**Product:** robotic lawn mower that works without a boundary wire

**Who and why**
- Home owners with lawns up to 700 m² who won't bury a wire.
- Shop price about €900; factory cost at most €320.

**What it must do**
- Mow 700 m² within 10 hours, charging included.
- Cut at least 180 mm wide, at heights of 20 to 60 mm in steps of 10 mm or finer.
- Climb 15° and cross molehills without stalling the blade.
- Stay in touch beyond the reach of the home network.
- Stop work when it rains.

**Limits**
- At most 670 x 420 x 280 mm, to suit our dock's roof, and 10 kg.
- 18 V supply, 45 W average draw, 1.3 hours on a charge.
- IP45; years of sun, wet grass and hosing down.
- EN 50636-2-107: it reacts to obstacles, and the blade stops within 2 seconds of a press on the stop control or of being lifted.

**Must mate with**
- Our present dock: 21 V, 2 A, through two contacts 114 mm apart between centres. They take upright blades 2 mm thick at the mower's nose, with tops 163 mm above the ground.

**Service**
- A dealer changes cutting edges and battery without taking off the upper housing.

**Making**
- 50,000 a year.
- We make garden tools and mould our own plastics. Our largest press closes with 700 tonnes.
- Assembly is by hand, so we want few kinds of screw.

# The design

**What the lawn asks**

1. **Climbing.** At the 10 kg limit on 15°, gravity pulls with 98 x 0.26 = 25 N. I allow a tenth of the load on the wheels, 9.5 N, for soft grass. With 200 mm wheels, each of two driven wheels needs 35 x 0.1 / 2 = 1.7 N m.

2. **Area and energy.** 45 W for 1.3 h is 59 Wh. A pack of 18 V and 4 Ah holds 72 Wh, which leaves a reserve. At 0.4 m/s and 0.2 m of cut, with a quarter lost to overlap and turns, it mows 216 m² an hour. 700 m² takes about 3.2 h of mowing and two charges of about 2 h.

3. **Knocks.** 8.9 kg at 0.4 m/s carries 0.7 J. Stopping that within 10 mm takes 71 N on average.

**Where wheels and blade go**

4. **Two driven wheels in front, two casters behind.** The wheels steer by their difference in speed. Four driven wheels would grip better, but two more gearmotors don't fit the cost. Driven wheels at the rear would push small casters into every root first. The price of front drive is that weight moves aft on a climb, so the battery lies ahead of the axle.

5. **One disc between the axles.** Its centre is 137 mm behind the drive axle, and the tips run on a circle of almost 200 mm. Two smaller discs could reach nearer the edge, but need a second motor, seal and brake. One disc leaves about 90 mm uncut beside a wall.

6. **Satellites and a stereo camera.** An RTK receiver gives position without a wire. The camera, with lenses 60 mm apart, sees obstacles and helps under trees. A camera alone loses its place on a plain lawn. The antenna lies under the unpainted top panel, with only plastic above it.

**Cutting without stalling or throwing stones**

7. **Three swinging blades.** They are hardened stainless 420, 0.8 mm thick, on shoulder screws, so they fold away from a stone. A rigid bar would pass the blow to the shaft. At 2,800 rpm three blades make 140 cuts a second, one every 2.9 mm of travel. Each 3.3 g blade pulls on its screw with about 23 N.

8. **A floating deck on equal links.** Four links of 91 mm form a parallelogram that keeps the disc level. The upper pair rests loose on a nut, so a mound can lift the deck. At the 60 mm setting, 8 mm of rise remains.

9. **Height by hand.** A motor and encoder would cost more for a setting that changes a few times a year. A three-start screw of 24 mm lead moves the nut 20 mm in 300°. It lifts the links at their middle, so the deck moves 40 mm. A ball plunger clicks at every 5 mm of cut. Such a steep screw can run back: the deck, about 1.1 kg, loads the nut with 22 N, which makes 22 x 24 / 2π = 84 N mm. The plunger holds roughly 10 N x 26 mm = 260 N mm.

**Driving and rolling**

10. **Gearmotors.** Each is a bought 20 W planetary unit of 100:1, rated 2.5 N m against the 1.7 needed. At 230°/s the wheel runs at 0.4 m/s.

11. **Axle bearings.** The axle has its own two 6901 bearings, 8.6 mm between centres, in a die-cast housing. With 200 N on one wheel, 29.5 mm outboard, the outer one carries 200 x 38.1 / 8.6 = 890 N. The short spacing keeps the mower narrow and costs bearing load.

12. **Casters.** One bent 8 mm stainless rod is stem, arm and axle. A fork would need more pieces and would trap grass on both sides.

**Stopping**

13. **Bumper.** It hangs on three rubber posts and moves 10 mm. Magnets on its carrier work Hall sensors inside the sealed chassis, so no switch needs a hole.

14. **Stop key and lift.** Either of the key's two sensors clears a latch that brakes all motors without the controller. Both casters drop 4 mm when the mower is lifted, which brakes the blade. The blade motor brakes through 1.8 ohm: 6.4² x 1.8 = 74 W at first.

**Keeping water out**

15. **A sealed chassis under a loose skin.** Tub and cover meet on a silicone cord, squeezed from 2.9 to 2.2 mm by 14 screws. Sealing the painted body instead would put every styling joint in the water's way. The height screw passes through a chimney closed by a static O-ring, so it needs no turning seal. Camera, shell harness and blade motor use sealed M12 plugs.

16. **Rain and mobile data.** Two electrodes in a cup beside the top panel sense rain. The 4G modem sits on its own hatch under the tail.

**Making it on our presses**

- **Shell and top panel are separate.** From above the body covers about 0.20 m². At an assumed 40 MPa that takes 8 MN, over the 6.9 MN of a 700 tonne press. The panel's window removes 0.06 m² and brings it to 5.6 MN.
- **Plastics are injection moulded.** At this volume a €50,000 mould adds €1 a mower in its first year. Visible parts are mostly ASA for sun, with a PC lid. Bumper and skirt are PP for knocks. Tub, hatches and wheel cores are PP-GF30; the cover is PC-ABS. Links, lifter and disc are PA6-GF30 for stiffness.
- **Metal where fits or wear demand it.** Axle housings are die-cast A380 with bored seats. Axles are headed and ground, the disc hub is turned, and blades and charging contacts are stamped.
- **Rubber and foam.** Treads are TPE moulded over the wheel cores. Caster tyres and bumper posts are EPDM; flat gaskets are die-cut foam.
- **Screws.** Most joints use 3.5 x 13 or 2.9 x 9.5 thread-forming screws.
- **Bought:** motors, battery, camera, vision computer, antenna, modem, bearings, shaft seals, plugs.

**Leads**

- Wheel motor leads stay inside the sealed chassis.
- The blade motor's lead hangs in an open bend, so it follows the deck.
- Leads of cover and shell have loops, so both can be plugged in before they are lowered.

**Order of assembly**

1. Gearmotors and axle units into the tub; then heat sink, vision computer and main board.
2. Cover with keypad, antenna and sensors; lay the seal, plug in, screw down.
3. Linkage, height screw and knob.
4. Shell with panel, pod, stop key and lid; plug in and screw on. Then the skirt.
5. Casters, blade motor with guard, disc and blades, bumper.
6. Modem, battery and hatches; wheels and caps last.

For service, each blade comes off with one screw from below. The battery is behind four hatch screws and a strap with two.

**Check against the brief**

- 700 m² in 10 h: about 7.2 h by estimate; to be tested.
- Cutting width: met, almost 200 mm.
- Height 20 to 60 mm: met, in 5 mm steps.
- 15° slope: torque met; grip to be tested. With two thirds of the weight in front and the centre of mass 120 mm up, about 53 N stays on the drive wheels, which needs a friction of 0.66. Wet grass may not give that. If the treads don't pull 35 N under 53 N of load there, they need stiffer, sharper lugs before release, which may mark the lawn; trials must settle the lugs' hardness and the width of their tips, drawn at 3.2 mm.
- Molehills: to be tested.
- Size: met, about 610 x 380 x 250 mm. Mass: met, 8.9 kg.
- 18 V: met. 45 W and 1.3 h: the pack suffices; the draw is to be tested.
- IP45, sun and hosing: to be tested.
- EN 50636-2-107 and the 2 s stop: missed if only the nose or one side is lifted, as the casters don't both drop and no other lift sensor is fitted; otherwise to be tested. Before release, each drive wheel must get lift sensing of its own, and either one must brake the blade without the controller. Gearmotor and axle housing are screwed fast to the tub, so a wheel can't drop: its travel, its spring and a seal that lets it move have to be worked out.
- Contact beyond the home network: modem fitted; reception to be tested. Rain stop: sensor fitted; to be tested.
- Dock contacts: met, 114 mm apart, 2 mm thick, tops at 163 mm.
- Dealer service: met.
- 700 tonne press: met by estimate. Few kinds of screw: partly met; two kinds make up 97 of the 121 screws, but five more kinds remain. The rain electrodes share the caster stems' M3 x 10 and the disc its motor's sealing M4 x 8; with screws of their own there would be seven. Whether seven kinds in all will do must still be asked of the buyer.
- €320: not costed; moulded parts, bought parts and assembly must be priced before release. The hand-set height, single disc, two driven wheels and bent caster rods serve it.
- Known weak spot: a hard jolt on the deck may turn the height knob by a click. Leaving out friction, 260 / 84 = 3 times the deck's weight is enough. This stays open: the detent needs a stiffer plunger or steeper notches, sized for the jolts of a rough lawn.
- Changes named above aren't in the model yet: it lacks lift sensing at the drive wheels, and still has the softer, blunter tread lugs and the weaker detent.

design.py (build123d, millimetres) builds the pieces and their assembly, and ends with product, the parts list, where each made piece names the folder of its shop programs. Its other words: bodies: what moves as one, the first standing still; joins: how the copies of a body hold; joints: a tree, each at 0 in the pose drawn; holds_by: the pair that keeps a setting, or hand, or load; lifted: off the floor for this move; stops: copies that meet at the end of a range; loops: pins that close a linkage; couples: gears, screws, belts and cables; followers: pushed along until they touch; rolls: how it runs on the floor; springs: their two ends; cables: drawn only; order: each copy with the way it comes from, and how far; show: about six seconds of the product at work; along: threaded on before the wire is fixed; yearly: how many are made in a year; spec: the ratings, loads, sizes and flows of such a product; turn: leaves its place by turning; lead: screwed in along its way; drives: what moves each axis; tools: tool points with their payload. Part 1 of 4:

FILE: design.py
"""Wire-free robot lawn mower: two driven front wheels, two casters, one floating cutting disc.

x is the mower's left, y runs aft, z is up; the origin lies on the ground under the drive axle.
An outline is a list of corners (x, y, radius), anticlockwise.
"""

import math
from bisect import bisect
from functools import cache

from build123d import *


# Mouldings and their screws
WALL = 3
DRAFT = 1
PIN_DRAFT = 0.6
BOSS_D, PILOT_D, CLEAR_D = 7.6, 2.8, 4  # for 3.5 thread-forming screws
SMALL_BOSS_D, SMALL_PILOT_D, SMALL_CLEAR_D = 6.2, 2.3, 3.2  # for 2.9 thread-forming screws
BOND = 0.1

# Axes
AXLE_Z = 100
WHEEL_R = 100
DISC_Y = 137
CUT_Z = 40  # as drawn; the knob sets 20 to 60
CASTER_X, CASTER_Y, CASTER_TRAIL, CASTER_R = 114, 286, 22, 35
KNOB_Y = 201
LID_PIVOT_Y, LID_PIVOT_Z = 272, 229

# Shell. Rows of its back: y, height on the centre line, crown (fall per 1000 x squared), half width of the bonnet
RIM_Z = 104
BACK_ROWS = [
    (-204, 121, 1.3, 86), (-170, 145, 1.32, 90), (-140, 164.4, 1.33, 93.5), (-110, 181.7, 1.35, 98),
    (-75, 198, 1.35, 104), (-40, 211.3, 1.35, 108), (0, 223.4, 1.3, 111), (40, 232.7, 1.2, 113.5),
    (80, 239.5, 1.13, 115), (120, 244.2, 1.08, 116), (160, 246.9, 1.05, 116.5), (200, 247.4, 1.04, 116),
    (250, 245, 1.05, 114.5), (300, 240, 1.08, 112), (350, 233.5, 1.12, 108), (416, 223, 1.2, 101),
]
# Valley, wing and shoulder: for each row, the height over the bonnet's edge at these distances beside it
FLANK_STEPS = (0, 10, 22, 40, 60, 110)
FLANK_ROWS = [
    (0, -1, 0.5, 6, 15, 40), (0, -2, -1, 5, 14, 40), (0, -3.2, -2.6, 3.5, 14, 42), (0, -4.5, -4, 3.8, 16, 48),
    (0, -5, -4, 6.5, 21, 57), (0, -5.5, -4.5, 7, 22, 58), (0, -5.5, -6, 3.5, 17, 50), (0, -5.5, -9, -6.5, 0, 17),
    (0, -5.5, -11.5, -19.5, -28, -50), (0, -6, -13.5, -27, -43, -86), (0, -5.8, -13.8, -28, -45.5, -95), (0, -5.5, -13, -27, -44, -93),
    (0, -5, -12, -25, -41, -88), (0, -4.2, -10.5, -22, -37, -82), (0, -3.6, -9, -19.5, -33, -76), (0, -3.2, -8, -18, -31, -72),
]
# Nose and wing band: angle up from straight ahead about the axle, and the radius at these x
WING_STEPS = (0, 60, 110, 150, 184, 198)
WING_ROWS = [
    (-10, 198, 191.5, 173, 150, 119, 103), (0, 192.5, 186, 168.5, 147, 118, 103), (12, 188, 182, 165, 144, 117.5, 104),
    (22, 184, 177, 159.5, 139.5, 117, 106), (35, 179, 170, 151, 133, 116.5, 109), (53, 172, 160, 141, 126.5, 116, 111),
    (74, 168, 155, 136, 123, 115.5, 112.5), (96, 178, 163, 140, 124, 115.5, 112.5), (115, 215, 193, 162, 134, 116, 110),
    (130, 280, 252, 210, 162, 121, 105), (144, 370, 340, 290, 222, 146, 112),
]
ARCH_R, ARCH_BEVEL = 110, 1.6
CHIN_Z, CHIN_X, CHIN_END = 119, 121, (185, -133)
CHIN_FACET = [(0, 96, 0), (158, 96, 0), (CHIN_X, CHIN_Z, 3), (0, CHIN_Z, 0)]  # x, z
CHIN_NOTCH = [(0, 96, 0), (116, 96, 0), (95, 108, 3), (0, 108, 0)]
CHIN_SINK = 1.2  # the facet is sunk evenly, not undercut, so that the core draws
# Flank and tail at the rim, and how far they draw in at each height: z, at the flank, at the tail
FLANK_PLAN = [(185, -40), (185, 40), (182, 120), (177, 205), (171.5, 275), (165, 311), (153, 337), (135, 358), (105, 379), (69, 395.5),
    (36, 405), (0, 408.5)]
FLANK_LEVELS = [(96, 0, 0), (125, 1.2, 0.6), (143, 4, 1), (150, 5.1, 3), (186, 10.6, 7), (210, 14.3, 20), (220, 15.8, 21), (256, 21.4, 52)]
SHELL_SCREWS = [(39, -127, 153), (137, 102, 194), (124, 327, 190)]  # x, y and the height of the seat
TRIM_PLAN = [(0, 190, 0), (72, 190, 3), (87, 203, 3), (112, 197, 60), (141, 186, 0), (142, 190, 0), (114, 203, 60), (66, 216, 200),
    (0, 216, 0)]
GRIP_PLAN = [(0, 113, 0), (70, 113, 3), (78, 105, 0), (112, 105, 0), (112, 112, 3), (92, 139, 6), (0, 139, 0)]
OVERLAY, TRIM_GROOVE_Z = 1.8, 203

# Top panel, lid and stop key
PANEL_PLAN = [(0, -123.5), (32, -121), (62, -113), (78, -100), (85, -80), (90, -35), (94.5, 19), (97, 79), (98, 148), (95, 225), (89, 290),
    (83, 326), (72, 346), (46, 358), (0, 363)]
PANEL_RISE = [(-204, 4.4), (-120, 4), (0, 2.6), (120, 1.2), (250, 0.6), (416, 0.5)]  # y, height over the shell
PANEL_WALL = 2.6
PANEL_SCREWS = [(73, -62), (83, 60), (83, 190), (69, 320)]
TRAY_PLAN = [(0, 21.5, 400), (64.5, 24, 24), (58.5, 247, 24), (0, 250, 400)]
TRAY_Z, TRAY_FLOOR_Z = 210, 212.5
LID_FRONT_Y, LID_REST_X, LID_OPEN = 59, 60, 75
LID_ARM_X, LID_PIN_FIT, NECK_R, NECK_DEPTH, NECK_ANGLE = 28, 2.96, 28.5, 8.8, 231
KEY_PLAN = [(0, 22.5, 400), (63.6, 25, 23), (62.8, 58, 2), (44, 58, 3), (33, 66, 3), (0, 66, 0)]
KEY_Y, KEY_SCREW_X, KEY_SPRING_X, KEY_MAGNET_X, KEY_TRAVEL = 45, 48, 15, 32, 4
KEY_SPRING_D, KEY_SPRING_WIRE, KEY_SPRING_LENGTH, KEY_MAGNET_Z, KEY_MAGNET_SIZE = 9, 0.7, 18, 201, (6, 3)
KEY_SKIRT_Z, KEY_FOOT_X, KEY_FOOT_WALL = 219.5, 57, 1.2

# Camera pod, charging blades, rain sensor
VISOR_Z, VISOR_TOP_Z = 224, 231.5
VISOR_PLAN = [(0, -120, 170), (65.5, -108, 16), (66, -52, 8), (47, -11, 8), (0, -11, 0)]
VISOR_TOP_PLAN = [(0, -101, 150), (56, -92, 13), (56, -55, 8), (44, -22, 8), (0, -22, 0)]
POD_FOOT_PLAN = [(0, -103, 260), (62, -97, 16), (63.4, -30, 0), (0, -30, 0)]
POD_BROW_PLAN = [(0, -115, 200), (63.6, -105, 16), (65, -30, 0), (0, -30, 0)]
POD_JOINT = [(-86, VISOR_Z), (-46, 184)]  # y, z of the line between body and visor
POD_SCREWS, POD_SEAT_Z, POD_SEAT_WALL, CAMERA_SCREW_X, CAMERA_SCREW_Z = [(49, -70), (30, -38)], 217, 2.4, 10, 208
CAMERA_LEAD_Y, CAMERA_LEAD_HOLE_D = -62, 28  # the camera's plug passes through
BADGE_PLAN = [(0, -61, 0), (47, -61, 11), (41, -25, 8), (0, -25, 0)]
LENS_X, LENS_Y, LENS_Z, LENS_D = 30, -97, 206, 19
CONTACT_X, CONTACT_Y, CONTACT_LENGTH, CONTACT_WIDTH = 57, -153, 40, 11.6
CONTACT_CHEEK_Z, CONTACT_SEAT_Z, CONTACT_SCREW_X, CONTACT_SCREW_Y = 155, 140, 13, -140
CONTACT_THICK, TANG_YS, TANG_EYE, TANG_KEY = 2, (-163, -149), (-156, 127), (-160, 151)
RAIN_X, RAIN_Y, RAIN_D, RAIN_Z, ELECTRODE_Y = -107, 222, 17, 227, 3.4

# Bumper and skirt
BUMPER_PLAN = [(190, -127), (172, -143), (148, -160), (118, -177), (82, -189), (42, -196.5), (0, -199)]
BUMPER_FRONT = [(0, 76, 0), (80, 76, 8), (126, 52, 12), (190, 52, 14), (188, 101, 4), (0, 101, 0)]
BUMPER_ENDS = [(0, -210, 0), (149, -210, 0), (195, -110, 0), (195, -50, 0), (0, -50, 0)]  # a facet at each end
BUMPER_BACK_Y, BUMPER_WALL, BUMPER_TRAVEL = -112, 3.4, 10
TYRE_RELIEF = [(140, -117, 0), (183.5, -117, 2), (187, -111, 0), (140, -111, 0)]  # room for the tyre when one corner is struck
CARRIER_PLAN = [(0, -172, 260), (100, -151, 120), (150, -117, 10), (153, -100, 0), (0, -100, 0)]
BUMPER_SCREWS = [(59, -174, 76), (158, -127, 52)]
PAD_Z, POST_D, POST_NECK_D, POST_PRELOAD = 78, 16, 10, 0.8
POSTS = [(-115, -105), (0, -135), (115, -105)]
PAD_HOLES, CARRIER_RIBS = [(19, -152), (94, -139), (127, -122)], [(44, -160), (71, -154.5)]
GUIDE_X, GUIDE_Y = 106, -58
SKIRT_PLAN = [(186.5, 110), (185, 160), (182.5, 220), (180, 275), (174, 314), (161, 340), (141, 362), (109, 382), (70, 397.5),
    (36, 406), (0, 409)]
SKIRT_LEVELS = [(46, 0), (93, 1.2), (102, 12.6), (135, 20.5)]  # z, how far it draws in
SKIRT_SCREWS, SKIRT_WALL, SKIRT_CHAMFER = [(130, 140), (143, 222), (78, 364)], 2.6, 6
SKIRT_RIBS = [(186, 160, 0), (184, 210, 0), (182, 250, 3), (169, 334, 28), (155, 351, 42), (135, 370, 52), (113, 384, 62),
    (95, 392, 68)]  # x, y, turn

# Chassis
FLANGE_Z, FLANGE_WIDTH = 150, 8
FLOOR_Z, REAR_FLOOR_Z, BAY_Z = 120, 96, 66
TUB_PLAN = [(0, -108, 0), (78, -108, 14), (119, -56, 14), (119, 205, 20), (139, 238, 20), (139, 292, 20), (55, 370, 20), (0, 370, 0)]
BAY_PLAN = [(0, -105, 0), (76, -105, 8), (76, -14, 8), (0, -14, 0)]
POCKET_PLAN = [(0, -90, 0), (52, -90, 4), (52, -34, 4), (0, -34, 0)]
WELL_PLAN = [(0, 96, 0), (77, 96, 10), (77, 250, 3), (0, 250, 0)]
WELL_TOP_Z, DECK_TOP_Z, SPINE_Z, CONSOLE_Z = 168, 163, 196, 222
SPINE_PLAN = [(0, 14, 0), (92, 14, 16), (92, 290, 16), (50, 346, 16), (0, 346, 0)]
CONSOLE_PLAN = [(-50, 80, 8), (50, 80, 8), (50, 156, 8), (-50, 156, 8)]
COVER_SCREWS = [(50, -119), (130, -48), (130, 60), (130, 175), (150, 262), (104.5, 339), (30, 381)]
SEAL_WIDTH, GROOVE_DEPTH, GASKET, MAIN_GROOVE_DEPTH = 3, 1.4, 2, 2.2  # the flat gaskets are closed-cell EPDM foam
CHIMNEY_GROOVE, CHIMNEY_GROOVE_D, CHIMNEY_SEAL_Z = 2.7, 20.2, SPINE_Z - WALL - 1.4  # the O-ring's groove ends under a lead-in
LEAD_IN_ANGLE, SPIGOT_TIP_D, SPIGOT_TIP_Z = 20, 15.5, SPINE_Z - 10
# Sealed M12 panel sockets and their angled plugs, for camera, shell harness and blade motor
CAMERA_SOCKET, HARNESS_SOCKET, MOTOR_SOCKET = (-24, -8, DECK_TOP_Z), (24, -8, DECK_TOP_Z), (98, 50, FLOOR_Z)
PORT_D, PORT_FLAT, PORT_FLANGE, PORT_TAIL = 16, 7.5, 3, 12
PLUG_THREAD_D, PLUG_REACH, PLUG_RISE, PLUG_ARM = 12, 6.5, 15, 27
CABLE_D, MOTOR_CABLE_D, CORE_D = 4, 6, 2
FRONT_DOME = [(0, -94, 0), (68, -94, 20), (68, -26, 20), (0, -26, 0)]
FRONT_HATCH_SCREWS = [(67, -96), (67, -23)]
REAR_HATCH_PLAN = [(0, 287, 0), (44, 287, 8), (44, 358, 8), (0, 358, 0)]
REAR_DOME = [(0, 298, 0), (34, 298, 11), (34, 347, 11), (0, 347, 0)]
REAR_HATCH_SCREWS, HATCH_SPOT_FACE = [(37, 294), (37, 351)], 0.8
SINK_Y, SINK_LENGTH, SINK_BASE, SINK_SCREW_X, SINK_WINDOW = 62, 50, 4, 42, (64, 34)
VENT = (-70, -40)

# Battery, boards and sensors
BATTERY_SIZE, BATTERY_Y, STRAP_SCREW_X, STRAP = (100, 44, 72), -57.5, 61, 1.5
BATTERY_LEAD, BATTERY_PAD, POCKET_TOP_Z = (-15, -84), (40, 25, 3), BAY_Z + BATTERY_SIZE[2] + 2.1
BOARD = 1.6
MAIN_SIZE, MAIN_Y, MAIN_Z, MAIN_HOLES = (140, 86), 141, 178, [(65, -38), (65, 38)]
KEYPAD_SIZE, KEYPAD_Y, KEYPAD_Z, KEYPAD_HOLES = (86, 64), 118, 212.3, [(38, -27), (38, 27)]
BUTTONS, BUTTON_Y, DISPLAY_Y, DISPLAY_SIZE = (-27, -9, 9, 27), 135, 106, (46, 22)
BUTTON_HOLE_D, FOIL = 14, 0.25
HALL_SIZE, HALL_REACH, HALL_PIN_D = (36, 14), 14, 2
HALL_PIN = (HALL_REACH, -4.3)
BUMPER_MAGNET, BUMPER_MAGNET_SIZE, BUMPER_MAGNET_Z = (89, -72), (8, 4), 115
THERMAL_PAD, THERMAL_GAP = (44, 26, 1.5), 1.1
COMPUTER_Z, COMPUTER_HOLES = 135, [(42, SINK_Y - 14), (42, SINK_Y + 14)]
ANTENNA_Y, ANTENNA_Z, ANTENNA_SCREW_X = 305, 178, 32
MODEM_Y, MODEM_SCREW_X, MODEM_RISE = 322, 22, 5

# Drive wheels
MOTOR_FACE_X, MOTOR_D, MOTOR_LENGTH = 122, 36, 104
BLOCK_SIZE, BLOCK_X, MOTOR_SCREW = 64, 104, 26
HOUSING_X, HOUSING_FLANGE, WHEEL_X, WHEEL_WIDTH = 125, 3.5, 148, 39
AXLE_D, AXLE_FLATS, AXLE_ENDS, AXLE_SHOULDER_X = 12, 9, (113, 170.8), 150
AXLE_THREAD_D, AXLE_THREAD_DEPTH, AXLE_DRILL_DEPTH = 5, 12, 16.8
AXLE_BEARINGS, AXLE_SEAL_X, AXLE_DRIVE_LENGTH = (126.4, 135), 141, 11  # the inner bearing stands 0.4 off the gearmotor
BEARING_SEAT_D, SEAL_SEAT_D = 23.99, 22  # press fits of a 6901 bearing and a 12 x 22 shaft seal
RIM_R, TREAD_R, LUGS, SPOKES = 86, 90.6, 24, 5
CAP_SEAT_Z, CAP_CATCH_Z, CAP_ARM_WIDTH = 26, 27.5, 12  # heights are out from the wheel's inner face

# Casters
CASTER_ROD, CASTER_BEND, CASTER_REACH, CASTER_RUN_Z = 8, 10, 34, 79
CASTER_AXLE_END, CASTER_DROP = -18, 4
CASTER_WIDTH, CASTER_RIM_R, CASTER_BEARING_X = 40, 31, 14
SOCKET_TOP_Z, SOCKET_D, SOCKET_SCREWS = 124, 16.6, [(11, -18), (-11, -18)]
CASTER_STEM_TOP, CASTER_POCKET_Z = SOCKET_TOP_Z + 1 + CASTER_DROP, 138  # a washer on the stem's end stops the drop
STEM_THREAD_D, STEM_THREAD_DEPTH, STEM_DRILL_DEPTH = 3, 8, 11

# Deck: four equal links make a parallelogram; a steep screw lifts the middle of the upper pair
LINK_X, LINK_WIDTH, LINK_LENGTH, LINK_PIVOT_Y, LINK_ZS = 63, 10, 91, 268, (104, 132)
PIN_D, PIN_FIT, PIN_PLAY, ROD_LENGTH = 6, 5.94, 6.2, 2 * LINK_X + LINK_WIDTH
CUT_RANGE, FLOAT = 20, 8
SCREW_D, SCREW_ROOT_D, LIFTER_Z, LIFTER_HEIGHT = 18, 14, 122, 20
LEAD, STARTS, THREAD_FOOT, SCREW_FLATS, TOOTH_ANGLE, LIFTER_WALL = 24, 3, 1.6, 12.2, 100, 2.6  # flanks of 45 degrees
THREAD_Z = LIFTER_Z + (LIFTER_HEIGHT - LEAD) / 2  # where one groove passes the screw's left side
KNOB_D, KNOB_Z, KNOB_SEAT_Z, KNOB_RIM_Z = 66, SPINE_Z + 0.7, 212, TRAY_Z - 2
KNOB_TURN, CLICK = 360 * CUT_RANGE / 2 / LEAD, 5  # 150 degrees each way, with a click at every 5 of cutting height
DETENT_R, DETENT_DEPTH, DETENT_BOSS_D, DETENT_Z = 26, 1, 12.6, KNOB_RIM_Z - 1.6
PLUNGER_D, PLUNGER_LENGTH, PLUNGER_FLANGE, PLUNGER_BALL_D, PLUNGER_STROKE = 8, 9, 1.1, 6.5, 1.9
HINGE_SCREW_Y, HINGE_RECESS_Y = 289, 303
GUARD_Z, GUARD_HALF_WIDTH, GUARD_FRONT_Y = CUT_Z + 22, 108, 49
CUP_SIZE, CUP_TOP_Z, CUP_SCREW, CUP_LEAD_Z, CUP_SLOT = 64, 128, 33, 80, 12
SPINDLE_Z, SPINDLE_D, SPINDLE_END_D, SPINDLE_SCREW_R = GUARD_Z + 10, 10, 8, 19
DISC_R, DISC_TOP_Z, DISC_SCREW_R, BLADE_PIVOT_R = 80, CUT_Z + 15, 12.5, 72
BLADE_LENGTH, BLADE_WIDTH, BLADE_THICK, BLADE_HEEL, BLADE_HOLE_D, BLADE_BEVEL = 36, 18, 0.8, 8.5, 6.3, 20
HUB_D, HUB_HEIGHT, HUB_PILOT_D, HUB_PILOT_LENGTH = 36, 6, 13, 8
BLADE_GAP, HUB_PIN_D, HUB_PIN_LENGTH, HUB_PIN_Z = 1.2, 3, 12, -3.5  # the pin's height is taken from the disc's seat


# ---------------------------------------------------------------- curves, outlines and drafted features

def tan(degrees):
    return math.tan(math.radians(degrees))


def polar(radius, degrees):
    return radius * math.cos(math.radians(degrees)), radius * math.sin(math.radians(degrees))


def fair(xs, ys):
    """The natural cubic spline through the points, as a function."""
    steps = [b - a for a, b in zip(xs, xs[1:])]
    slopes = [(b - a) / h for a, b, h in zip(ys, ys[1:], steps)]
    lead, rest = [0], [0]
    for h, g, p, q in zip(steps, steps[1:], slopes, slopes[1:]):
        pivot = 2 * (h + g) - h * lead[-1]
        lead.append(g / pivot)
        rest.append((6 * (q - p) - h * rest[-1]) / pivot)
    bends = [0]
    for a, b in zip(lead[::-1], rest[::-1]):
        bends.insert(0, b - a * bends[0])

    def value(x):
        k = min(max(bisect(xs, x) - 1, 0), len(steps) - 1)
        t = (x - xs[k]) / steps[k]
        return (1 - t) * ys[k] + t * ys[k + 1] - t * (1 - t) * ((2 - t) * bends[k] + (1 + t) * bends[k + 1]) * steps[k] ** 2 / 6

    return value


def spaced(first, last, count):
    return [first + (last - first) * k / (count - 1) for k in range(count)]


def pairs(places):
    """Each place on the left and on the right."""
    return [(side * x, *rest) for x, *rest in places for side in (1, -1)]


def four(half):
    """The corners of a square pattern."""
    return pairs([(half, half), (half, -half)])


def whole(half):
    """A symmetric outline from its left half; corners on the centre line that don't turn are dropped."""
    full = [*half, *((-x, *rest) for x, *rest in reversed(half) if x)]
    return [c for c in full if c[0] or len(c) < 3 or c[2]]


def oblong(x0, y0, x1, y1, radius=0):
    return [(x0, y0, radius), (x1, y0, radius), (x1, y1, radius), (x0, y1, radius)]


def square(width, length, radius=0, x=0, y=0):
    return oblong(x - width / 2, y - length / 2, x + width / 2, y + length / 2, radius)


def outline(corners, z=0, inset=0):
    """The wire of an outline at height z, drawn in by inset, with its corners rounded."""
    points, runs = [Vector(x, y, z) for x, y, _ in corners], []
    for k, (_, _, radius) in enumerate(corners):
        a, b = (points[k] - points[k - 1]).normalized(), (points[(k + 1) % len(points)] - points[k]).normalized()
        turn, inward = math.atan2(a.cross(b).Z, a.dot(b)), Vector(0, 0, 1).cross(a + b).normalized()
        corner = points[k] + inward * inset / math.cos(turn / 2)
        radius = radius and max(radius - math.copysign(1, turn) * inset, 0.5)
        reach, rise = radius * math.tan(abs(turn) / 2), math.copysign(radius / math.cos(turn / 2) - radius, turn)
        runs.append((corner - a * reach, corner + inward * rise, corner + b * reach))
    edges = []
    for run, following, corner in zip(runs, runs[1:] + runs[:1], corners):
        edges += [Edge.make_three_point_arc(*run)] if corner[2] else []
        edges.append(Edge.make_line(run[2], following[0]))
    return Wire(edges)


def block(corners, z0, z1, inset=0, draft=DRAFT):
    """A drafted block: it has its size at z0 and narrows toward z1."""
    return Solid.make_loft([outline(corners, z0, inset), outline(corners, z1, inset + abs(z1 - z0) * tan(draft))], ruled=True)


def peg(x, y, z0, z1, d, draft=PIN_DRAFT):
    """A drafted boss or core pin: it has its diameter at z0 and narrows toward z1."""
    base, height = Plane((x, y, z0), x_dir=(1, 0, 0), z_dir=(0, 0, z1 - z0)), abs(z1 - z0)
    return Solid.make_cone(d / 2, d / 2 - height * tan(draft), height, base) if draft else Solid.make_cylinder(d / 2, height, base)


def bore(x, y, z0, z1, d):
    return peg(x, y, z0, z1, d, 0)


def boss(x, y, tip, root, d=BOSS_D):
    """A screw boss, which widens toward its root."""
    return peg(x, y, tip, root, d, -PIN_DRAFT)


def slab(x0, y0, z0, x1, y1, z1):
    return Solid.make_box(x1 - x0, y1 - y0, z1 - z0, Plane((x0, y0, z0)))


def turned(profile):
    """The body that a profile of (radius, z) sweeps about z."""
    return Solid.revolve(Face(Wire.make_polygon([(r, 0, z) for r, z in profile])), 360, Axis.Z)


def across(solid):
    """Turns what was drawn in (y, z) along x."""
    return solid.transform_shape(Plane.YZ.reverse_transform)


def lengthwise(solid):
    """Turns what was drawn in (x, z) along -y."""
    return solid.transform_shape(Plane.XZ.reverse_transform)


def at(x=0, y=0, z=0, turn=0):
    return Location((x, y, z), (0, 0, turn))


def flipped(x, y, z, turn=0):
    """Upside down, as a screw that is driven from below."""
    return at(x, y, z, turn) * Rot(180, 0, 0)


def outward(side, x, y=0, z=AXLE_Z):
    """With its own z pointing out to the left (side 1) or right (side -1)."""
    return Location((side * x, y, z), (0, 90 * side, 0))


def taper(lower, z0, upper, z1, inset=0):
    return Solid.make_loft([outline(lower, z0, inset), outline(upper, z1, inset)], ruled=True)


def band(corners, z0, z1, outer, inner):
    """A closed strip that follows an outline between two insets."""
    return Solid.extrude(Face(outline(corners, z0, outer), [outline(corners, z0, inner)]), (0, 0, z1 - z0))


def sector(middle, angle, radius=50):
    """An outline that covers a circle's sector."""
    return [(0, 0, 0), *((*polar(radius, middle + turn), 0) for turn in (-angle / 2, 0, angle / 2))]


def twins(solid):
    return [solid, solid.mirror(Plane.YZ)]


def round_about(solid, count, start=0):
    return [solid.rotate(Axis.Z, start + 360 * k / count) for k in range(count)]


def shifted(points, inset, closed=False):
    """Points of an anticlockwise plan curve, each moved square to it by its inset."""
    ring = [points[-1], *points, points[0]] if closed else [points[0], *points, points[-1]]
    insets, out = inset if isinstance(inset, list) else [inset] * len(points), []
    for before, point, after, depth in zip(ring, ring[1:], ring[2:], insets):
        legs = [(Vector(b) - Vector(a)).normalized() for a, b in ((before, point), (point, after)) if a != b]
        inward = Vector(0, 0, 1).cross(sum(legs, Vector())).normalized()
        out.append((point[0] + inward.X * depth, point[1] + inward.Y * depth))
    return out


def curve(points, like, closed=False):
    """A spline through points, paced like the plan curve that they come from, so that lofts between such splines don't twist."""
    marks = [0]
    for a, b in zip(like, like[1:] + like[:closed]):
        marks.append(marks[-1] + math.dist(a, b))
    return Edge.make_spline([Vector(p) for p in points], parameters=marks, periodic=closed)


def closed_by(edges, *corners):
    """A wire of the edges, closed through the corners."""
    way = [edges[-1] @ 1, *corners, edges[0] @ 0]
    return Wire([*edges, *(Edge.make_line(a, b) for a, b in zip(way, way[1:]))])


# ---------------------------------------------------------------- the skin

BACK_YS = [row[0] for row in BACK_ROWS]
ridge, crown, bonnet_edge = (fair(BACK_YS, [row[k] for row in BACK_ROWS]) for k in (1, 2, 3))
flank_rises = [fair(BACK_YS, column) for column in zip(*FLANK_ROWS)]
wing_radii = [fair([row[0] for row in WING_ROWS], column) for column in list(zip(*WING_ROWS))[1:]]
panel_rise = fair(*zip(*PANEL_RISE))


def bonnet(x, y):
    return ridge(y) - crown(y) * x * x / 1000


def panel_top(x, y):
    return bonnet(x, y) + panel_rise(y)


def flank(x, y):
    return bonnet(bonnet_edge(y), y) + fair(FLANK_STEPS, [rise(y) for rise in flank_rises])(abs(x) - bonnet_edge(y))


def under(surface, x, y, depth):
    """The height at which a wall of that thickness ends under a surface."""
    return surface(x, y) - depth * math.hypot(1, surface(x + 0.5, y) - surface(x - 0.5, y), surface(x, y + 0.5) - surface(x, y - 0.5))


def arch(half_width, y, edge, middle):
    return Edge.make_bezier((half_width, y, edge), (0, y, 2 * middle - edge), (-half_width, y, edge))


@cache
def below(surface, depth=0):
    """All that lies under the bonnet or the top panel, by depth or more."""
    half = 130
    return Solid.make_loft([
        closed_by([arch(half, y, under(surface, half, y, depth), under(surface, 0, y, depth))], (-half, y, 40), (half, y, 40))
        for y in spaced(BACK_YS[0], BACK_YS[-1], 20)])


def back(depth):
    """All that lies under bonnet, valleys and shoulders."""
    sections = []
    for y in spaced(BACK_YS[0], BACK_YS[-1], 28):
        edge = bonnet_edge(y)
        xs = [edge + (197 - edge) * t ** 1.3 for t in spaced(0, 1, 9)]
        side = [(x, y, under(flank, max(x, edge + 1), y, depth) + flank(x, y) - flank(max(x, edge + 1), y)) for x in xs]
        pace = [(t ** 1.3, 0) for t in spaced(0, 1, 9)]
        edges = [curve(side[::-1], pace[::-1]), arch(edge, y, side[0][2], under(bonnet, 0, y, depth)),
            curve([(-x, y, z) for x, y, z in side], pace)]
        sections.append(closed_by(edges, (-197, y, 80), (197, y, 80)))
    return Solid.make_loft(sections)


def wing(x, angle):
    radii = [radius(angle) for radius in wing_radii]
    return fair([*(-s for s in WING_STEPS[:0:-1]), *WING_STEPS], [*radii[:0:-1], *radii])(x)


def outside_wings(depth):
    """The air ahead of the nose and over the wheels."""
    def point(x, angle, radius=None):
        if radius is None:
            slopes = wing(x + 0.5, angle) - wing(x - 0.5, angle), math.degrees(wing(x, angle + 0.5) - wing(x, angle - 0.5)) / wing(x, angle)
            radius = wing(x, angle) - depth * math.hypot(1, *slopes)
        ahead, up = polar(radius, angle)
        return x, -ahead, AXLE_Z + up

    xs = [x for x, in whole([(x,) for x in (0, 40, 80, 115, 145, 170, 185, 198)])]
    xs.sort()
    return Solid.make_loft([
        closed_by([curve([point(x, angle) for x in xs], [(x, 0) for x in xs])], point(xs[-1], angle, 420), point(xs[0], angle, 420))
        for angle in spaced(WING_ROWS[0][0], WING_ROWS[-1][0], 17)])


def nose_y(x, z):
    angle = 0
    for _ in range(4):
        angle = math.degrees(math.asin((z - AXLE_Z) / wing(x, angle)))
    return -polar(wing(x, angle), angle)[0]


@cache
def sides(depth=0):
    """All that lies within chin, flanks and tail."""
    plan = [CHIN_END, *FLANK_PLAN, *((-x, y) for x, y in [CHIN_END, *FLANK_PLAN][-2::-1])]
    crease = [(x, nose_y(x, CHIN_Z)) for x in spaced(-CHIN_X, CHIN_X, 7)]
    rings = []
    for k, (z, at_flank, at_tail) in enumerate(FLANK_LEVELS):
        lower, upper = FLANK_LEVELS[max(k - 1, 0)], FLANK_LEVELS[min(k + 1, len(FLANK_LEVELS) - 1)]
        lean, draft = (upper[2] - lower[2]) / (upper[0] - lower[0]), (z - CHIN_Z) * tan(DRAFT)
        aft = [min(max((y - 40) / 160, 0), 1) for _, y in plan]
        tail = [max((y - 250) / 158, 0) for _, y in plan]
        drawn = [(x * (1 - (a * at_flank + (1 - a) * (z - FLANK_LEVELS[0][0]) * tan(0.7)) / 180), y - t * at_tail)
            for (x, y), a, t in zip(plan, aft, tail)]
        ring = shifted(drawn, [depth * math.hypot(1, lean * t) for t in tail])
        ring[0], ring[-1] = ((x, y + draft + depth * 0.7) for x, y in (ring[0], ring[-1]))
        front = [(x, y + draft, z) for x, y in shifted(crease, depth)]
        around = curve([(x, y, z) for x, y in ring], plan)
        rings.append(closed_by([curve(front, crease), Edge.make_line(front[-1], around @ 0), around]))
    return Solid.make_loft(rings, ruled=True)


@cache
def hull(depth):
    """The shell's outer body, or the room in it at that depth."""
    return (back(depth) & sides(depth)).cut(outside_wings(depth)).solid()


def panel_ring(inset, z):
    plan = whole(PANEL_PLAN)
    insets = [inset(y) for _, y in plan] if callable(inset) else inset
    return Wire([curve([(x, y, z(x, y) if callable(z) else z) for x, y in shifted(plan, insets, True)], plan, True)])


def panel_prism(inset, draft=DRAFT):
    """The top panel's outline as a drafted prism that has its size at mid height."""
    return Solid.make_loft([panel_ring(inset + (z - 210) * tan(draft), z) for z in (150, 270)], ruled=True)


def arches(radius=ARCH_R, reach=200):
    return twins(across(bore(0, AXLE_Z, 170, reach, 2 * radius)))


def arch_bevels(reach=200):
    """The air outside the bevel that runs round each wheel arch."""
    sections = []
    for angle in spaced(-1, 181, 9):
        spot = lambda x, radius: (x, polar(radius, angle)[0], AXLE_Z + polar(radius, angle)[1])
        x = max(point.X for point, _ in sides().find_intersection_points(Axis(spot(0, ARCH_R), (1, 0, 0)))) - ARCH_BEVEL
        sections.append(Wire.make_polygon([spot(x - 1, ARCH_R - 1), spot(x + 3, ARCH_R + 3), spot(reach, ARCH_R + 3), spot(reach, ARCH_R - 1)]))
    return twins(Solid.make_loft(sections))


def chin(plan, reach=210):
    """A prism that runs forward through the nose."""
    return lengthwise(block(whole(plan), 140, reach, draft=0))


def contact_slot(inset=0):
    return square(CONTACT_WIDTH - 2 * inset, CONTACT_LENGTH - 2 * inset, CONTACT_WIDTH / 2 - inset - 0.3)


def panel_seat(x, y):
    """The height at which a boss of the top panel stands on the shell."""
    return round(bonnet(x, y) - 13)


def make_shell():
    """The silver body, open below, with a window for the top panel."""
    ledge = PANEL_WALL + 0.3
    wells = [(x, y, panel_seat(x, y)) for x, y in pairs(PANEL_SCREWS)]
    contact_bosses = [(x + side * CONTACT_SCREW_X, CONTACT_SCREW_Y) for x in (CONTACT_X, -CONTACT_X) for side in (1, -1)]
    rebate = Solid.make_loft([panel_ring(inset, lambda x, y: bonnet(x, y) + rise) for inset, rise in ((0.15, -8), (-0.25, 8))], ruled=True)
    with BuildPart() as shell:
        add(hull(0))
        add(hull(WALL).cut(panel_prism(-2.6).cut(below(bonnet, ledge + 2.4))), mode=Mode.SUBTRACT)
        add([slab(-200, -210, 70, 200, 420, RIM_Z), *arches()], mode=Mode.SUBTRACT)
        add(arch_bevels(), mode=Mode.SUBTRACT)
        add([chin(CHIN_FACET).cut(hull(CHIN_SINK)), chin(CHIN_NOTCH)], mode=Mode.SUBTRACT)
        # rebate and window for the top panel, with a sunk seat for each of its bosses
        add([peg(x, y, z - PANEL_WALL, bonnet(x, y), 15, -2) & below(bonnet, ledge + 1) for x, y, z in wells])
        add(rebate.cut(below(bonnet, ledge)), mode=Mode.SUBTRACT)
        add(panel_prism(21, 0), mode=Mode.SUBTRACT)
        add([peg(x, y, z, z + 22, 10, -2) for x, y, z in wells], mode=Mode.SUBTRACT)
        add([bore(x, y, z - 4, z + 1, CLEAR_D) for x, y, z in wells], mode=Mode.SUBTRACT)
        # bosses for the chassis and the contact holders
        add([boss(x, y, z, z + 34) & hull(WALL / 2) for x, y, z in pairs(SHELL_SCREWS)])
        add([boss(x, y, CONTACT_SEAT_Z, 170, SMALL_BOSS_D) & below(bonnet, WALL / 2) for x, y in contact_bosses])
        add([peg(x, y, z, z + 40, PILOT_D) & hull(WALL * 0.7) for x, y, z in pairs(SHELL_SCREWS)], mode=Mode.SUBTRACT)
        add([peg(x, y, CONTACT_SEAT_Z, bonnet(x, y) - 3.5, SMALL_PILOT_D) for x, y in contact_bosses], mode=Mode.SUBTRACT)
        # slots for the charging blades, seat for the rain sensor
        add([at(x, CONTACT_Y) * block(contact_slot(), 125, 180, draft=0) for x in (CONTACT_X, -CONTACT_X)], mode=Mode.SUBTRACT)
        add(bore(RAIN_X, RAIN_Y, RAIN_Z - 5, 250, RAIN_D + 0.1), mode=Mode.SUBTRACT)
    return shell.part


def overlay(plan):
    """A thin moulding that lies on the shell's tail."""
    return (lengthwise(block(whole(plan), -300, -420, draft=0)) & sides(-BOND - OVERLAY)).cut(sides(-BOND))


def make_rear_trim():
    with BuildPart() as trim:
        add(overlay(TRIM_PLAN))
        add(lengthwise(block(square(160, 1.8, 0, 0, TRIM_GROOVE_Z), -300, -420, draft=0)).cut(sides(-BOND - 1)), mode=Mode.SUBTRACT)
    return trim.part


def make_rear_grip():
    with BuildPart() as grip:
        add(overlay(GRIP_PLAN))
        tail = fair(*zip(*sorted(pairs(FLANK_PLAN[7:-1]) + FLANK_PLAN[-1:])))
        spots = [(x, z) for z, count in ((119, 11), (126, 10), (133, 11)) for x in spaced(-5 * (count - 1), 5 * (count - 1), count)]
        add([lengthwise(peg(x, z, -tail(x) - 0.7, -tail(x) - 4, 4, -12)) for x, z in spots], mode=Mode.SUBTRACT)
    return grip.part


def neck_slots():
    return twins(block(square(5.2, 27, 0, LID_ARM_X, 245.5), TRAY_Z - 1, 242, draft=PIN_DRAFT))


def make_top_panel():
    """The dark panel on the back, which carries pod, stop key and lid."""
    tray, lugs = whole(TRAY_PLAN), [side * (LID_ARM_X + way * 4.1) for side in (1, -1) for way in (1, -1)]
    bevel = lambda y: 0.3 + 1.25 * (panel_rise(y) + 1)
    rings = [panel_ring(0.3, 150), panel_ring(0.3, lambda x, y: bonnet(x, y) - 0.2), panel_ring(bevel, lambda x, y: panel_top(x, y) + 0.8),
        panel_ring(bevel, 270)]
    inside = below(panel_top, PANEL_WALL / 2)
    with BuildPart() as panel:
        add((Solid.make_loft(rings, ruled=True) & below(panel_top)).cut(below(bonnet, PANEL_WALL + 0.1)))
        add(panel_prism(7.5) & below(panel_top, PANEL_WALL - 0.1), mode=Mode.SUBTRACT)
        # tray for stop key, keypad and knob, lugs for the lid, towers for the pod, bosses for the shell
        add([solid & inside for solid in (
            block(tray, 255, TRAY_Z, -3.1),
            *(boss(x, y, panel_seat(x, y), 255) for x, y in pairs(PANEL_SCREWS)),
            *(block(square(3, 11, 0, x, LID_PIVOT_Y + 1), 252, LID_PIVOT_Z - 4.5, draft=PIN_DRAFT) for x in lugs))])
        add(block(tray, 255, TRAY_FLOOR_Z, -0.6), mode=Mode.SUBTRACT)
        add([boss(x, y, POD_SEAT_Z, 190, 12).cut(inside) for x, y in pairs(POD_SCREWS)])
        add([boss(x, y, POD_SEAT_Z - POD_SEAT_WALL, 190, 7.4) for x, y in pairs(POD_SCREWS)], mode=Mode.SUBTRACT)
        add(block(square(129, 2, 0, 0, 70), TRAY_Z + 1, 228, draft=PIN_DRAFT))
        add(block(square(1.4, 4, 0, 0, KNOB_Y + KNOB_D / 2 + 4.5), TRAY_Z + 1, TRAY_FLOOR_Z + 1))  # the mark that the knob is read by
        add([block(square(9, 2, 0, x, 76), TRAY_Z + 1, lid_rest(), draft=PIN_DRAFT) for x in (LID_REST_X, -LID_REST_X)])
        add([peg(x, KEY_Y, TRAY_Z + 1, TRAY_Z + 6, KEY_SPRING_D + 4) for x in (KEY_SPRING_X, -KEY_SPRING_X)])
        add([
            *(peg(x, KEY_Y, TRAY_FLOOR_Z, TRAY_Z + 7, KEY_SPRING_D + 0.4, -1) for x in (KEY_SPRING_X, -KEY_SPRING_X)),
            *(bore(x, KEY_Y, TRAY_Z - 1, TRAY_Z + 3, d) for x, d in pairs([(KEY_SCREW_X, BOSS_D + 0.7), (KEY_MAGNET_X, 10.4)])),
            block(CONSOLE_PLAN, TRAY_Z - 1, TRAY_Z + 3, -1, 0), bore(0, KNOB_Y, TRAY_Z - 1, TRAY_Z + 3, KNOB_D + 3),
            *neck_slots(),
            *(across(bore(LID_PIVOT_Y, LID_PIVOT_Z, x - 8, x + 8, LID_PIN_FIT)) for x in (LID_ARM_X, -LID_ARM_X)),
            *(bore(x, y, POD_SEAT_Z - 3, POD_SEAT_Z, SMALL_CLEAR_D) for x, y in pairs(POD_SCREWS)),
            bore(0, CAMERA_LEAD_Y, 185, 218, CAMERA_LEAD_HOLE_D),
            *(peg(x, y, panel_seat(x, y), panel_top(x, y) - 2.6, PILOT_D) for x, y in pairs(PANEL_SCREWS)),
        ], mode=Mode.SUBTRACT)
    return panel.part


def lid_rest():
    return round(panel_top(LID_REST_X, 76) - 7)


def lid_plan():
    return whole([(0, 76, 0), (17, 76, 4), (23, 67, 3), (33.4, 67, 3), (44.4, LID_FRONT_Y, 3), (62.6, LID_FRONT_Y, 3), (57, 244, 22),
        (0, 247, 400)])


def make_lid():
    """The flap over keypad and knob, with a finger notch behind the stop key."""
    plan, eye = lid_plan(), (LID_PIVOT_Y, LID_PIVOT_Z)
    with BuildPart() as lid:
        add((block(plan, 255, 215, 0.28, -PIN_DRAFT) & below(panel_top, -0.2)).cut(below(panel_top, 5.5)))
        add(block(plan, 215, 255, 2) & below(panel_top, 2.3), mode=Mode.SUBTRACT)
        add([block(square(2.4, 7, 0, x, 76), lid_rest(), 250, draft=-PIN_DRAFT) & below(panel_top, 1) for x in (LID_REST_X, -LID_REST_X)])
        # swan necks that reach under the panel to the hinge pins, each with a gusset that runs forward over the knob
        gusset = [(100, 238.5, 0), (216, 238.5, 20), (238, 226, 0), (238, 252, 0), (100, 252, 0)]
        add(twins(across(block(gusset, 20, 40, draft=0)) & block(oblong(LID_ARM_X - 2.1, 90, LID_ARM_X + 0.9, 290), 250, 195,
            draft=PIN_DRAFT) & below(panel_top, 1)))
        with BuildSketch(Plane.YZ.offset(LID_ARM_X)) as neck:
            with Locations(eye):
                Circle(NECK_R + NECK_DEPTH)
                with Locations((-NECK_R, 7.5)):
                    Rectangle(2 * NECK_DEPTH, 15)
                Circle(NECK_R, mode=Mode.SUBTRACT)
                Polygon((0, 0), (2 - NECK_R, 0), (2 - NECK_R, 15), (-60, 15), polar(60, NECK_ANGLE + 8), align=None, mode=Mode.INTERSECT)
                Circle(4.4)
                with Locations(at(turn=NECK_ANGLE)):
                    Polygon((0, -2.5), (NECK_R + 2, -2.5), polar(NECK_R + NECK_DEPTH, 8), (NECK_R - 8, NECK_DEPTH - 2.5),
                        (0, 4), align=None)
                Circle(1.65, mode=Mode.SUBTRACT)
        add(twins(extrude(neck.sketch, 2, both=True, mode=Mode.PRIVATE).solid() & block(oblong(LID_ARM_X - 2.1, 220, 50, 290), 250, 195,
            draft=PIN_DRAFT)))
    return lid.part


def key_hump(depth):
    """The raised middle of the stop key."""
    foot, crest = oblong(-46, 16, 46, 67, 3), oblong(-29, 30, 29, 67, 3)
    tilted = lambda corners, z: at(0, KEY_Y, z) * (Rot(11, 0, 0) * outline([(x, y - KEY_Y, r) for x, y, r in corners], 0, depth))
    return Solid.make_loft([tilted(foot, 229 - depth / 2), tilted(foot, 233.6 - depth / 2), tilted(crest, 239.5 - depth)], ruled=True)


def key_body(depth, z):
    prism = block(whole(KEY_PLAN), z, 255, depth)
    return prism & below(panel_top, depth - 1.8).fuse(key_hump(depth))

def make_stop_key():
    """The red key; its two magnets lie over two Hall boards in the chassis."""
    foot_z, spring_z = TRAY_FLOOR_Z + KEY_TRAVEL, TRAY_FLOOR_Z + KEY_SPRING_LENGTH
    with BuildPart() as key:
        add(key_body(0, KEY_SKIRT_Z))
        add(key_body(2.2, KEY_SKIRT_Z - 1), mode=Mode.SUBTRACT)
        # two feet in line with the magnets end the stroke; the skirt stays clear of the tray when an edge is pressed
        foot = oblong(KEY_SCREW_X, KEY_Y - KEY_FOOT_WALL / 2, KEY_FOOT_X, KEY_Y + KEY_FOOT_WALL / 2)
        add(twins(block(foot, foot_z, 250, draft=-PIN_DRAFT) & key_body(1, 195)))
        # guide posts, spring seats, and posts with a stepped pocket for each magnet
        posts = [(KEY_SCREW_X, TRAY_Z, BOSS_D, PILOT_D), (KEY_MAGNET_X, KEY_MAGNET_Z, 9, 4.8), (KEY_SPRING_X, spring_z, 10, 6)]
        add([boss(x, KEY_Y, z, 250, d) & key_body(1, 195) for x, z, d, _ in pairs(posts)])
        add([peg(x, KEY_Y, z, 250, d) & key_body(1.9, 195) for x, z, _, d in pairs(posts)], mode=Mode.SUBTRACT)
        add(twins(bore(KEY_MAGNET_X, KEY_Y, KEY_MAGNET_Z, KEY_MAGNET_Z + KEY_MAGNET_SIZE[1], KEY_MAGNET_SIZE[0] + 0.2)), mode=Mode.SUBTRACT)
    return key.part


def pod_front():
    """All that lies ahead of the joint between the pod's body and its visor."""
    (y0, z0), (y1, z1) = POD_JOINT
    return [(-130, z1, 0), (y1, z1, 0), (y0, z0, 0), (-130, z0, 0)]


def pod_wall(depth, top=VISOR_Z + 1):
    return Solid.make_loft([outline(whole(POD_FOOT_PLAN), 184, depth), outline(whole(POD_BROW_PLAN), top, depth)], ruled=True)


def make_pod_body():
    """The dark front of the camera pod, with a sunk window for both lenses."""
    window = whole([(0, 198, 0), (17, 198, 3), (21, 194.8, 3), (47.5, 194.8, 6), (47.5, 217.2, 6), (0, 217.2, 0)])
    with BuildPart() as body:
        add(pod_wall(0))
        add(pod_wall(2.2, VISOR_Z + 1.1).cut(lengthwise(block(window, -LENS_Y - 2.2, 125, -2, -5))).fuse(slab(-55, -90, 180, 55, -20, 190)),
            mode=Mode.SUBTRACT)
        add(lengthwise(block(window, -LENS_Y, 125, 0, -5)), mode=Mode.SUBTRACT)
        add(across(block(pod_front(), -80, 80, BOND, 0)), mode=Mode.INTERSECT)
        add(below(panel_top, -BOND), mode=Mode.SUBTRACT)
        add([lengthwise(boss(x, CAMERA_SCREW_Z, -LENS_Y - 10, -LENS_Y - 1, SMALL_BOSS_D))
            for x in (CAMERA_SCREW_X, -CAMERA_SCREW_X)])  # for the camera
        add([lengthwise(peg(x, CAMERA_SCREW_Z, -LENS_Y - 10, -LENS_Y - 1.6, SMALL_PILOT_D))
            for x in (CAMERA_SCREW_X, -CAMERA_SCREW_X)], mode=Mode.SUBTRACT)
        add([lengthwise(bore(x, LENS_Z, -LENS_Y - 3, -LENS_Y + 1, LENS_D + 0.2)) for x in (LENS_X, -LENS_X)], mode=Mode.SUBTRACT)
    return body.part


def visor_body(depth, foot=POD_JOINT[1][1]):
    eaves, top = whole(VISOR_PLAN), whole(VISOR_TOP_PLAN)
    rings = [outline(eaves, foot, depth - (VISOR_Z - foot) * tan(DRAFT)), outline(eaves, VISOR_Z + 2 - depth * 0.4, depth),
        outline(top, VISOR_TOP_Z - depth, depth * 0.4)]
    return Solid.make_loft(rings, ruled=True)


def make_pod_visor():
    """The silver roof of the camera pod."""
    with BuildPart() as visor:
        add(visor_body(0))
        add(visor_body(3.2, 179), mode=Mode.SUBTRACT)
        add([across(block(pod_front(), -80, 80, 0, 0)), below(panel_top, -BOND)], mode=Mode.SUBTRACT)
        add([boss(x, y, POD_SEAT_Z, VISOR_TOP_Z, SMALL_BOSS_D) & visor_body(2.4) for x, y in pairs(POD_SCREWS)])
        add([peg(x, y, POD_SEAT_Z, VISOR_TOP_Z - 3.2, SMALL_PILOT_D) for x, y in pairs(POD_SCREWS)], mode=Mode.SUBTRACT)
        add(block(whole(BADGE_PLAN), VISOR_TOP_Z - 1.5, VISOR_TOP_Z + 1, -1.6, 0), mode=Mode.SUBTRACT)
        add(twins(slab(40, -43, VISOR_Z + 3, 70, -41, 240).cut(visor_body(1.2))), mode=Mode.SUBTRACT)
    return visor.part


def make_pod_badge():
    with BuildPart() as badge:
        extrude(Face(outline(whole(BADGE_PLAN))), 1.8)
        chamfer(badge.edges().group_by(Axis.Z)[-1], 0.5)
    return badge.part


def bumper_ring(z, inset, back_y=-60):
    plan = sorted(pairs(BUMPER_PLAN[:-1]) + BUMPER_PLAN[-1:] + pairs([(200, -117)]))
    points = [(x, y, z) for x, y in shifted(plan, inset)]
    return closed_by([curve(points, plan)], (points[-1][0], back_y, z), (points[0][0], back_y, z))


def bumper_body(depth, back_y):
    face = Solid.make_loft([bumper_ring(z, inset + depth * more)
        for z, inset, more in ((48, 11, 1.3), (59, 3, 1.15), (88, 0, 1.15), (93, 0, 1.15), (105, 9, 1.3))], ruled=True)
    face &= block(whole(BUMPER_ENDS), 40, 110, depth, 0)
    return face & lengthwise(block(whole(BUMPER_FRONT), -back_y, 205, depth + (BUMPER_BACK_Y - back_y) * tan(PIN_DRAFT), PIN_DRAFT))


def make_bumper():
    """The bar across the nose, with a sunk cheek at each end."""
    cheek = [(84, 97, 0), (127, 60, 8), (181, 60, 6), (176, 97, 0)]
    with BuildPart() as bumper:
        add(bumper_body(0, BUMPER_BACK_Y))
        add(bumper_body(BUMPER_WALL, BUMPER_BACK_Y + 1), mode=Mode.SUBTRACT)
        add(block(whole(CARRIER_PLAN), 40, 110, draft=0), mode=Mode.SUBTRACT)
        add(twins(block(TYRE_RELIEF, PAD_Z, 110, draft=0)), mode=Mode.SUBTRACT)
        hollow = Solid.make_loft([bumper_ring(z, inset) for z, inset in ((55, 4.8), (100, 1.2))], ruled=True)
        add(twins(lengthwise(block(cheek, 120, 205, draft=-1)).cut(hollow)), mode=Mode.SUBTRACT)
        add([bore(x, y, z - 1, z + 6, CLEAR_D) for x, y, z in pairs(BUMPER_SCREWS)], mode=Mode.SUBTRACT)
    return bumper.part


def skirt_body(depth, foot, top, front_y=SKIRT_PLAN[0][1]):
    plan = [*SKIRT_PLAN, *((-x, y) for x, y in SKIRT_PLAN[-2::-1])]
    levels = [(foot, -(SKIRT_LEVELS[0][0] - foot) * tan(1.4)), *((z - depth * 0.35, inset) for z, inset in SKIRT_LEVELS[1:-1]),
        (top, SKIRT_LEVELS[-1][1])]
    rings = []
    for z, inset in levels:
        points = [(x, y, z) for x, y in shifted(plan, inset + depth)]
        end_x, end_y, bevel = points[0][0], front_y + depth + (z - foot) * tan(DRAFT), SKIRT_CHAMFER - 0.6 * depth
        points[0], points[-1] = pairs([(end_x, end_y + bevel, z)])
        rings.append(closed_by([curve(points, plan)], *pairs([(bevel - end_x, end_y, z)])))
    return Solid.make_loft(rings, ruled=True)


def hand_hold(depth):
    """The recess in the skirt's tail."""
    return taper(oblong(-56, 384, 56, 440, 8), 68 - depth, oblong(-84, 376, 84, 448, 8), 140, -depth)


def skirt_mouth():
    """The opening at the front, under the top flange; its sides lean, as the mould's halves shut on them."""
    return block(oblong(-150, 100, 150, 120), SKIRT_LEVELS[0][0] - 2, SKIRT_LEVELS[-1][0] - 3.1, draft=3)


def make_skirt():
    """The guard round the tail, ribbed inside."""
    foot, top, wall = SKIRT_LEVELS[0][0], SKIRT_LEVELS[-1][0], SKIRT_WALL
    ribs = [at(x, y, 0, turn) * block(square(18, 2.2), 101, foot + 1, draft=0.55) for x, y, turn in SKIRT_RIBS]
    with BuildPart() as skirt:
        add(skirt_body(0, foot, top).cut(hand_hold(0)))
        add(skirt_body(wall, foot - 1, top - wall).cut(hand_hold(wall),
            *(twin for solid in ribs for twin in twins(solid))), mode=Mode.SUBTRACT)
        add([block(whole(TUB_PLAN), top + 1, 100, -1.5, 0), skirt_mouth()], mode=Mode.SUBTRACT)
        add([bore(x, y, top - 4, top + 1, CLEAR_D) for x, y in pairs(SKIRT_SCREWS)], mode=Mode.SUBTRACT)
        add(twins(bore(*SHELL_SCREWS[2][:2], top - 4, top + 1, 10)),
            mode=Mode.SUBTRACT)  # a driver reaches the shell's rear screws through these
    return skirt.part


def contact_slope(y):
    """The flat top of a contact holder, which follows the bonnet."""
    ends = [CONTACT_Y + way * CONTACT_LENGTH / 2 for way in (-1, 1)]
    return 0.9 + fair(ends, [bonnet(CONTACT_X, end) for end in ends])(y)


def under_slope(depth):
    return across(block([(-180, 120, 0), (-126, 120, 0), (-126, contact_slope(-126) - depth, 0), (-180, contact_slope(-180) - depth, 0)],
        -20, 20, draft=0))


def make_contact_holder():
    """Closes a slot in the bonnet. It is moulded round a charging blade."""
    blade = upright() * make_charging_blade()
    with BuildPart() as holder:
        add(at(0, CONTACT_Y) * block(contact_slot(0.15), 130, 175, draft=PIN_DRAFT) & under_slope(0))
        add(block(oblong(-2.6, -165.6, 2.6, -144), CONTACT_SEAT_Z, CONTACT_CHEEK_Z))
        add(block(square(2 * CONTACT_SCREW_X + 8, 9, 4, 0, CONTACT_SCREW_Y), CONTACT_SEAT_Z - 2.5, CONTACT_SEAT_Z, draft=0))
        add(at(0, CONTACT_Y) * block(contact_slot(2.2), 129, 175, draft=PIN_DRAFT) & under_slope(4.4), mode=Mode.SUBTRACT)
        add([blade, *(bore(x, CONTACT_SCREW_Y, 135, 142, SMALL_CLEAR_D) for x in (CONTACT_SCREW_X, -CONTACT_SCREW_X))], mode=Mode.SUBTRACT)
    return holder.part


def upright(x=0):
    """The place of a charging blade."""
    return Plane.YZ.offset(x - CONTACT_THICK / 2).location


def charging_blade_outline():
    """In (y, z): the fin on its holder, and the tang that takes the lead."""
    (front, rear), on_slope = TANG_YS, lambda y: (y, contact_slope(y), 0)
    return [(front, 122, 2), (rear, 122, 2), on_slope(rear), on_slope(-145), (-150, 163, 3), (-159, 163, 3), (-166, 157, 3), on_slope(-168),
        on_slope(front)]


def make_charging_blade():
    with BuildPart() as blade:
        with BuildSketch():
            add(Face(outline(charging_blade_outline())))
            with Locations(TANG_EYE, TANG_KEY):
                Circle(SMALL_CLEAR_D / 2, mode=Mode.SUBTRACT)
        extrude(amount=CONTACT_THICK)
    return blade.part


def make_rain_cup():
    """Rain that gathers in it bridges two electrodes; its rim lies flush with the shell."""
    with BuildPart() as cup:
        add(turned([(0, 0), (RAIN_D / 2, 0), (RAIN_D / 2 - 0.1, 10), (RAIN_D / 2 - 1.5, 10), (RAIN_D / 2 - 1.7, 3), (0, 3)]))
        add(at(-RAIN_X, -RAIN_Y, -RAIN_Z) * below(bonnet), mode=Mode.INTERSECT)
        with Locations((0, ELECTRODE_Y), (0, -ELECTRODE_Y)):
            Hole(1.6)
    return cup.part


def carrier_edge(inset):
    """All that lies behind the outer or the inner face of the carrier's front wall."""
    return block(whole([*CARRIER_PLAN[:3], (153, -30, 0), (0, -30, 0)]), PAD_Z, 99, inset, PIN_DRAFT if inset < 2 else -PIN_DRAFT)


def bumper_floor(y, z):
    """The height of the bumper's drafted underside."""
    return z + (BUMPER_BACK_Y - y) * tan(PIN_DRAFT)


def make_bumper_carrier():
    """The frame behind the bumper, which hangs on three rubber posts."""
    wing_pad = [(82, -176, 0), (137, -176, 0), (137, -80, 8), (110, -46, 8), (82, -58, 6)]
    nose_pad = [(-31, -176, 0), (31, -176, 0), (31, -120, 8), (-31, -120, 8)]
    (post_x, post_y), (magnet_x, magnet_y) = POSTS[2], BUMPER_MAGNET
    magnet_d, magnet_top = BUMPER_MAGNET_SIZE[0], BUMPER_MAGNET_Z + BUMPER_MAGNET_SIZE[1]
    seats = [(x, y, bumper_floor(y, z) + BUMPER_WALL + 0.03) for x, y, z in pairs(BUMPER_SCREWS)]
    with BuildPart() as carrier:
        add(carrier_edge(0.4).cut(carrier_edge(3.6), block(oblong(-170, -128, 170, -20), PAD_Z, 105, draft=-DRAFT)))
        add([*twins(block(wing_pad, PAD_Z, PAD_Z + 9) & carrier_edge(1.5)), block(nose_pad, PAD_Z, PAD_Z + 9) & carrier_edge(1.5)])
        add([*twins(block(wing_pad, PAD_Z + 10, PAD_Z + WALL, 2.4) & carrier_edge(3.6)),
            block(nose_pad, PAD_Z + 10, PAD_Z + WALL, 2.4) & carrier_edge(3.6)], mode=Mode.SUBTRACT)
        # arms and bosses for the bumper's screws, posts for the magnets
        add(twins(block([(130, -127, 0), (158, -130, 0), (158, -124, 0), (130, -110, 0)], PAD_Z, PAD_Z + WALL, draft=0)))
        add(twins(block(square(3, 13.5, 0, BUMPER_SCREWS[0][0], -164.5), seats[0][2], 93, draft=PIN_DRAFT)))
        add([peg(x, y, z, 93, BOSS_D + 0.4) if z > PAD_Z else boss(x, y, z, PAD_Z + WALL) for x, y, z in seats])
        add([peg(x, y, z, 94, PILOT_D, 0.5) for x, y, z in seats], mode=Mode.SUBTRACT)
        add(twins(boss(magnet_x, magnet_y, magnet_top, PAD_Z + 1, magnet_d + 3.4)))
        add([*twins(peg(magnet_x, magnet_y, PAD_Z, BUMPER_MAGNET_Z - 2, magnet_d - 0.4)),
            *twins(bore(magnet_x, magnet_y, BUMPER_MAGNET_Z, FLOOR_Z, magnet_d + 0.15))], mode=Mode.SUBTRACT)
        # keyholes, whose ends bend the posts aft so that they press the bumper forward; slots for the guides
        with BuildSketch(Plane.XY.offset(PAD_Z + WALL)) as holes:
            SlotCenterPoint((post_x - 5, post_y + 5), (post_x, post_y + POST_PRELOAD), POST_NECK_D)
            with Locations((post_x - 11, post_y + 11)):
                Circle(11)
            with Locations((GUIDE_X, GUIDE_Y - BUMPER_TRAVEL / 2)):
                RectangleRounded(BOSS_D + 0.6, BOSS_D + BUMPER_TRAVEL + 0.1, 3)
            mirror(about=Plane.YZ)
            SlotCenterPoint((0, POSTS[1][1] + 10), (0, POSTS[1][1] + POST_PRELOAD), POST_NECK_D)
        extrude(amount=-WALL, mode=Mode.SUBTRACT)
        add(block(square(POST_NECK_D + 2, 8, 0, 0, -120), PAD_Z + 10, PAD_Z - 1), mode=Mode.SUBTRACT)
        # holes in the pads, ribs behind the front wall
        add([bore(x, y, PAD_Z - 1, PAD_Z + WALL + 1, SMALL_CLEAR_D) for x, y in pairs(PAD_HOLES)], mode=Mode.SUBTRACT)
        add([block(square(2, 12, 0, x, y), PAD_Z, 96, draft=PIN_DRAFT) & carrier_edge(1.5) for x, y in pairs(CARRIER_RIBS)])
    return carrier.part


def make_bumper_post():
    """A rubber column that bends aft with the bumper and brings it back."""
    neck, foot, top = POST_NECK_D / 2, PAD_Z + WALL, FLANGE_Z - 4
    with BuildPart() as post:
        add(turned([
            (0, PAD_Z - 8), (3, PAD_Z - 8), (5, PAD_Z - 5), (11.5, PAD_Z - 5), (13, PAD_Z - 3.5), (13, PAD_Z), (neck, PAD_Z), (neck, foot),
            (9, foot), (9, foot + 2.5),
            (POST_D / 2, foot + 6), (POST_D / 2, top - 6), (9, top - 2.5), (9, top), (neck, top), (neck, FLANGE_Z), (neck + 0.8, FLANGE_Z),
            (neck + 0.8, FLANGE_Z + 1), (3.5, FLANGE_Z + 4.5), (0, FLANGE_Z + 4.5)]))
    return post.part


# ---------------------------------------------------------------- the chassis

def trough(depth, x0, x1, draft=0):
    """The rounded housing of the wheel motors."""
    return across(block([(-23, AXLE_Z - 23, 22), (23, AXLE_Z - 23, 22), (24.2, FLANGE_Z + 5, 0), (-24.2, FLANGE_Z + 5, 0)], x0, x1,
        depth, draft))
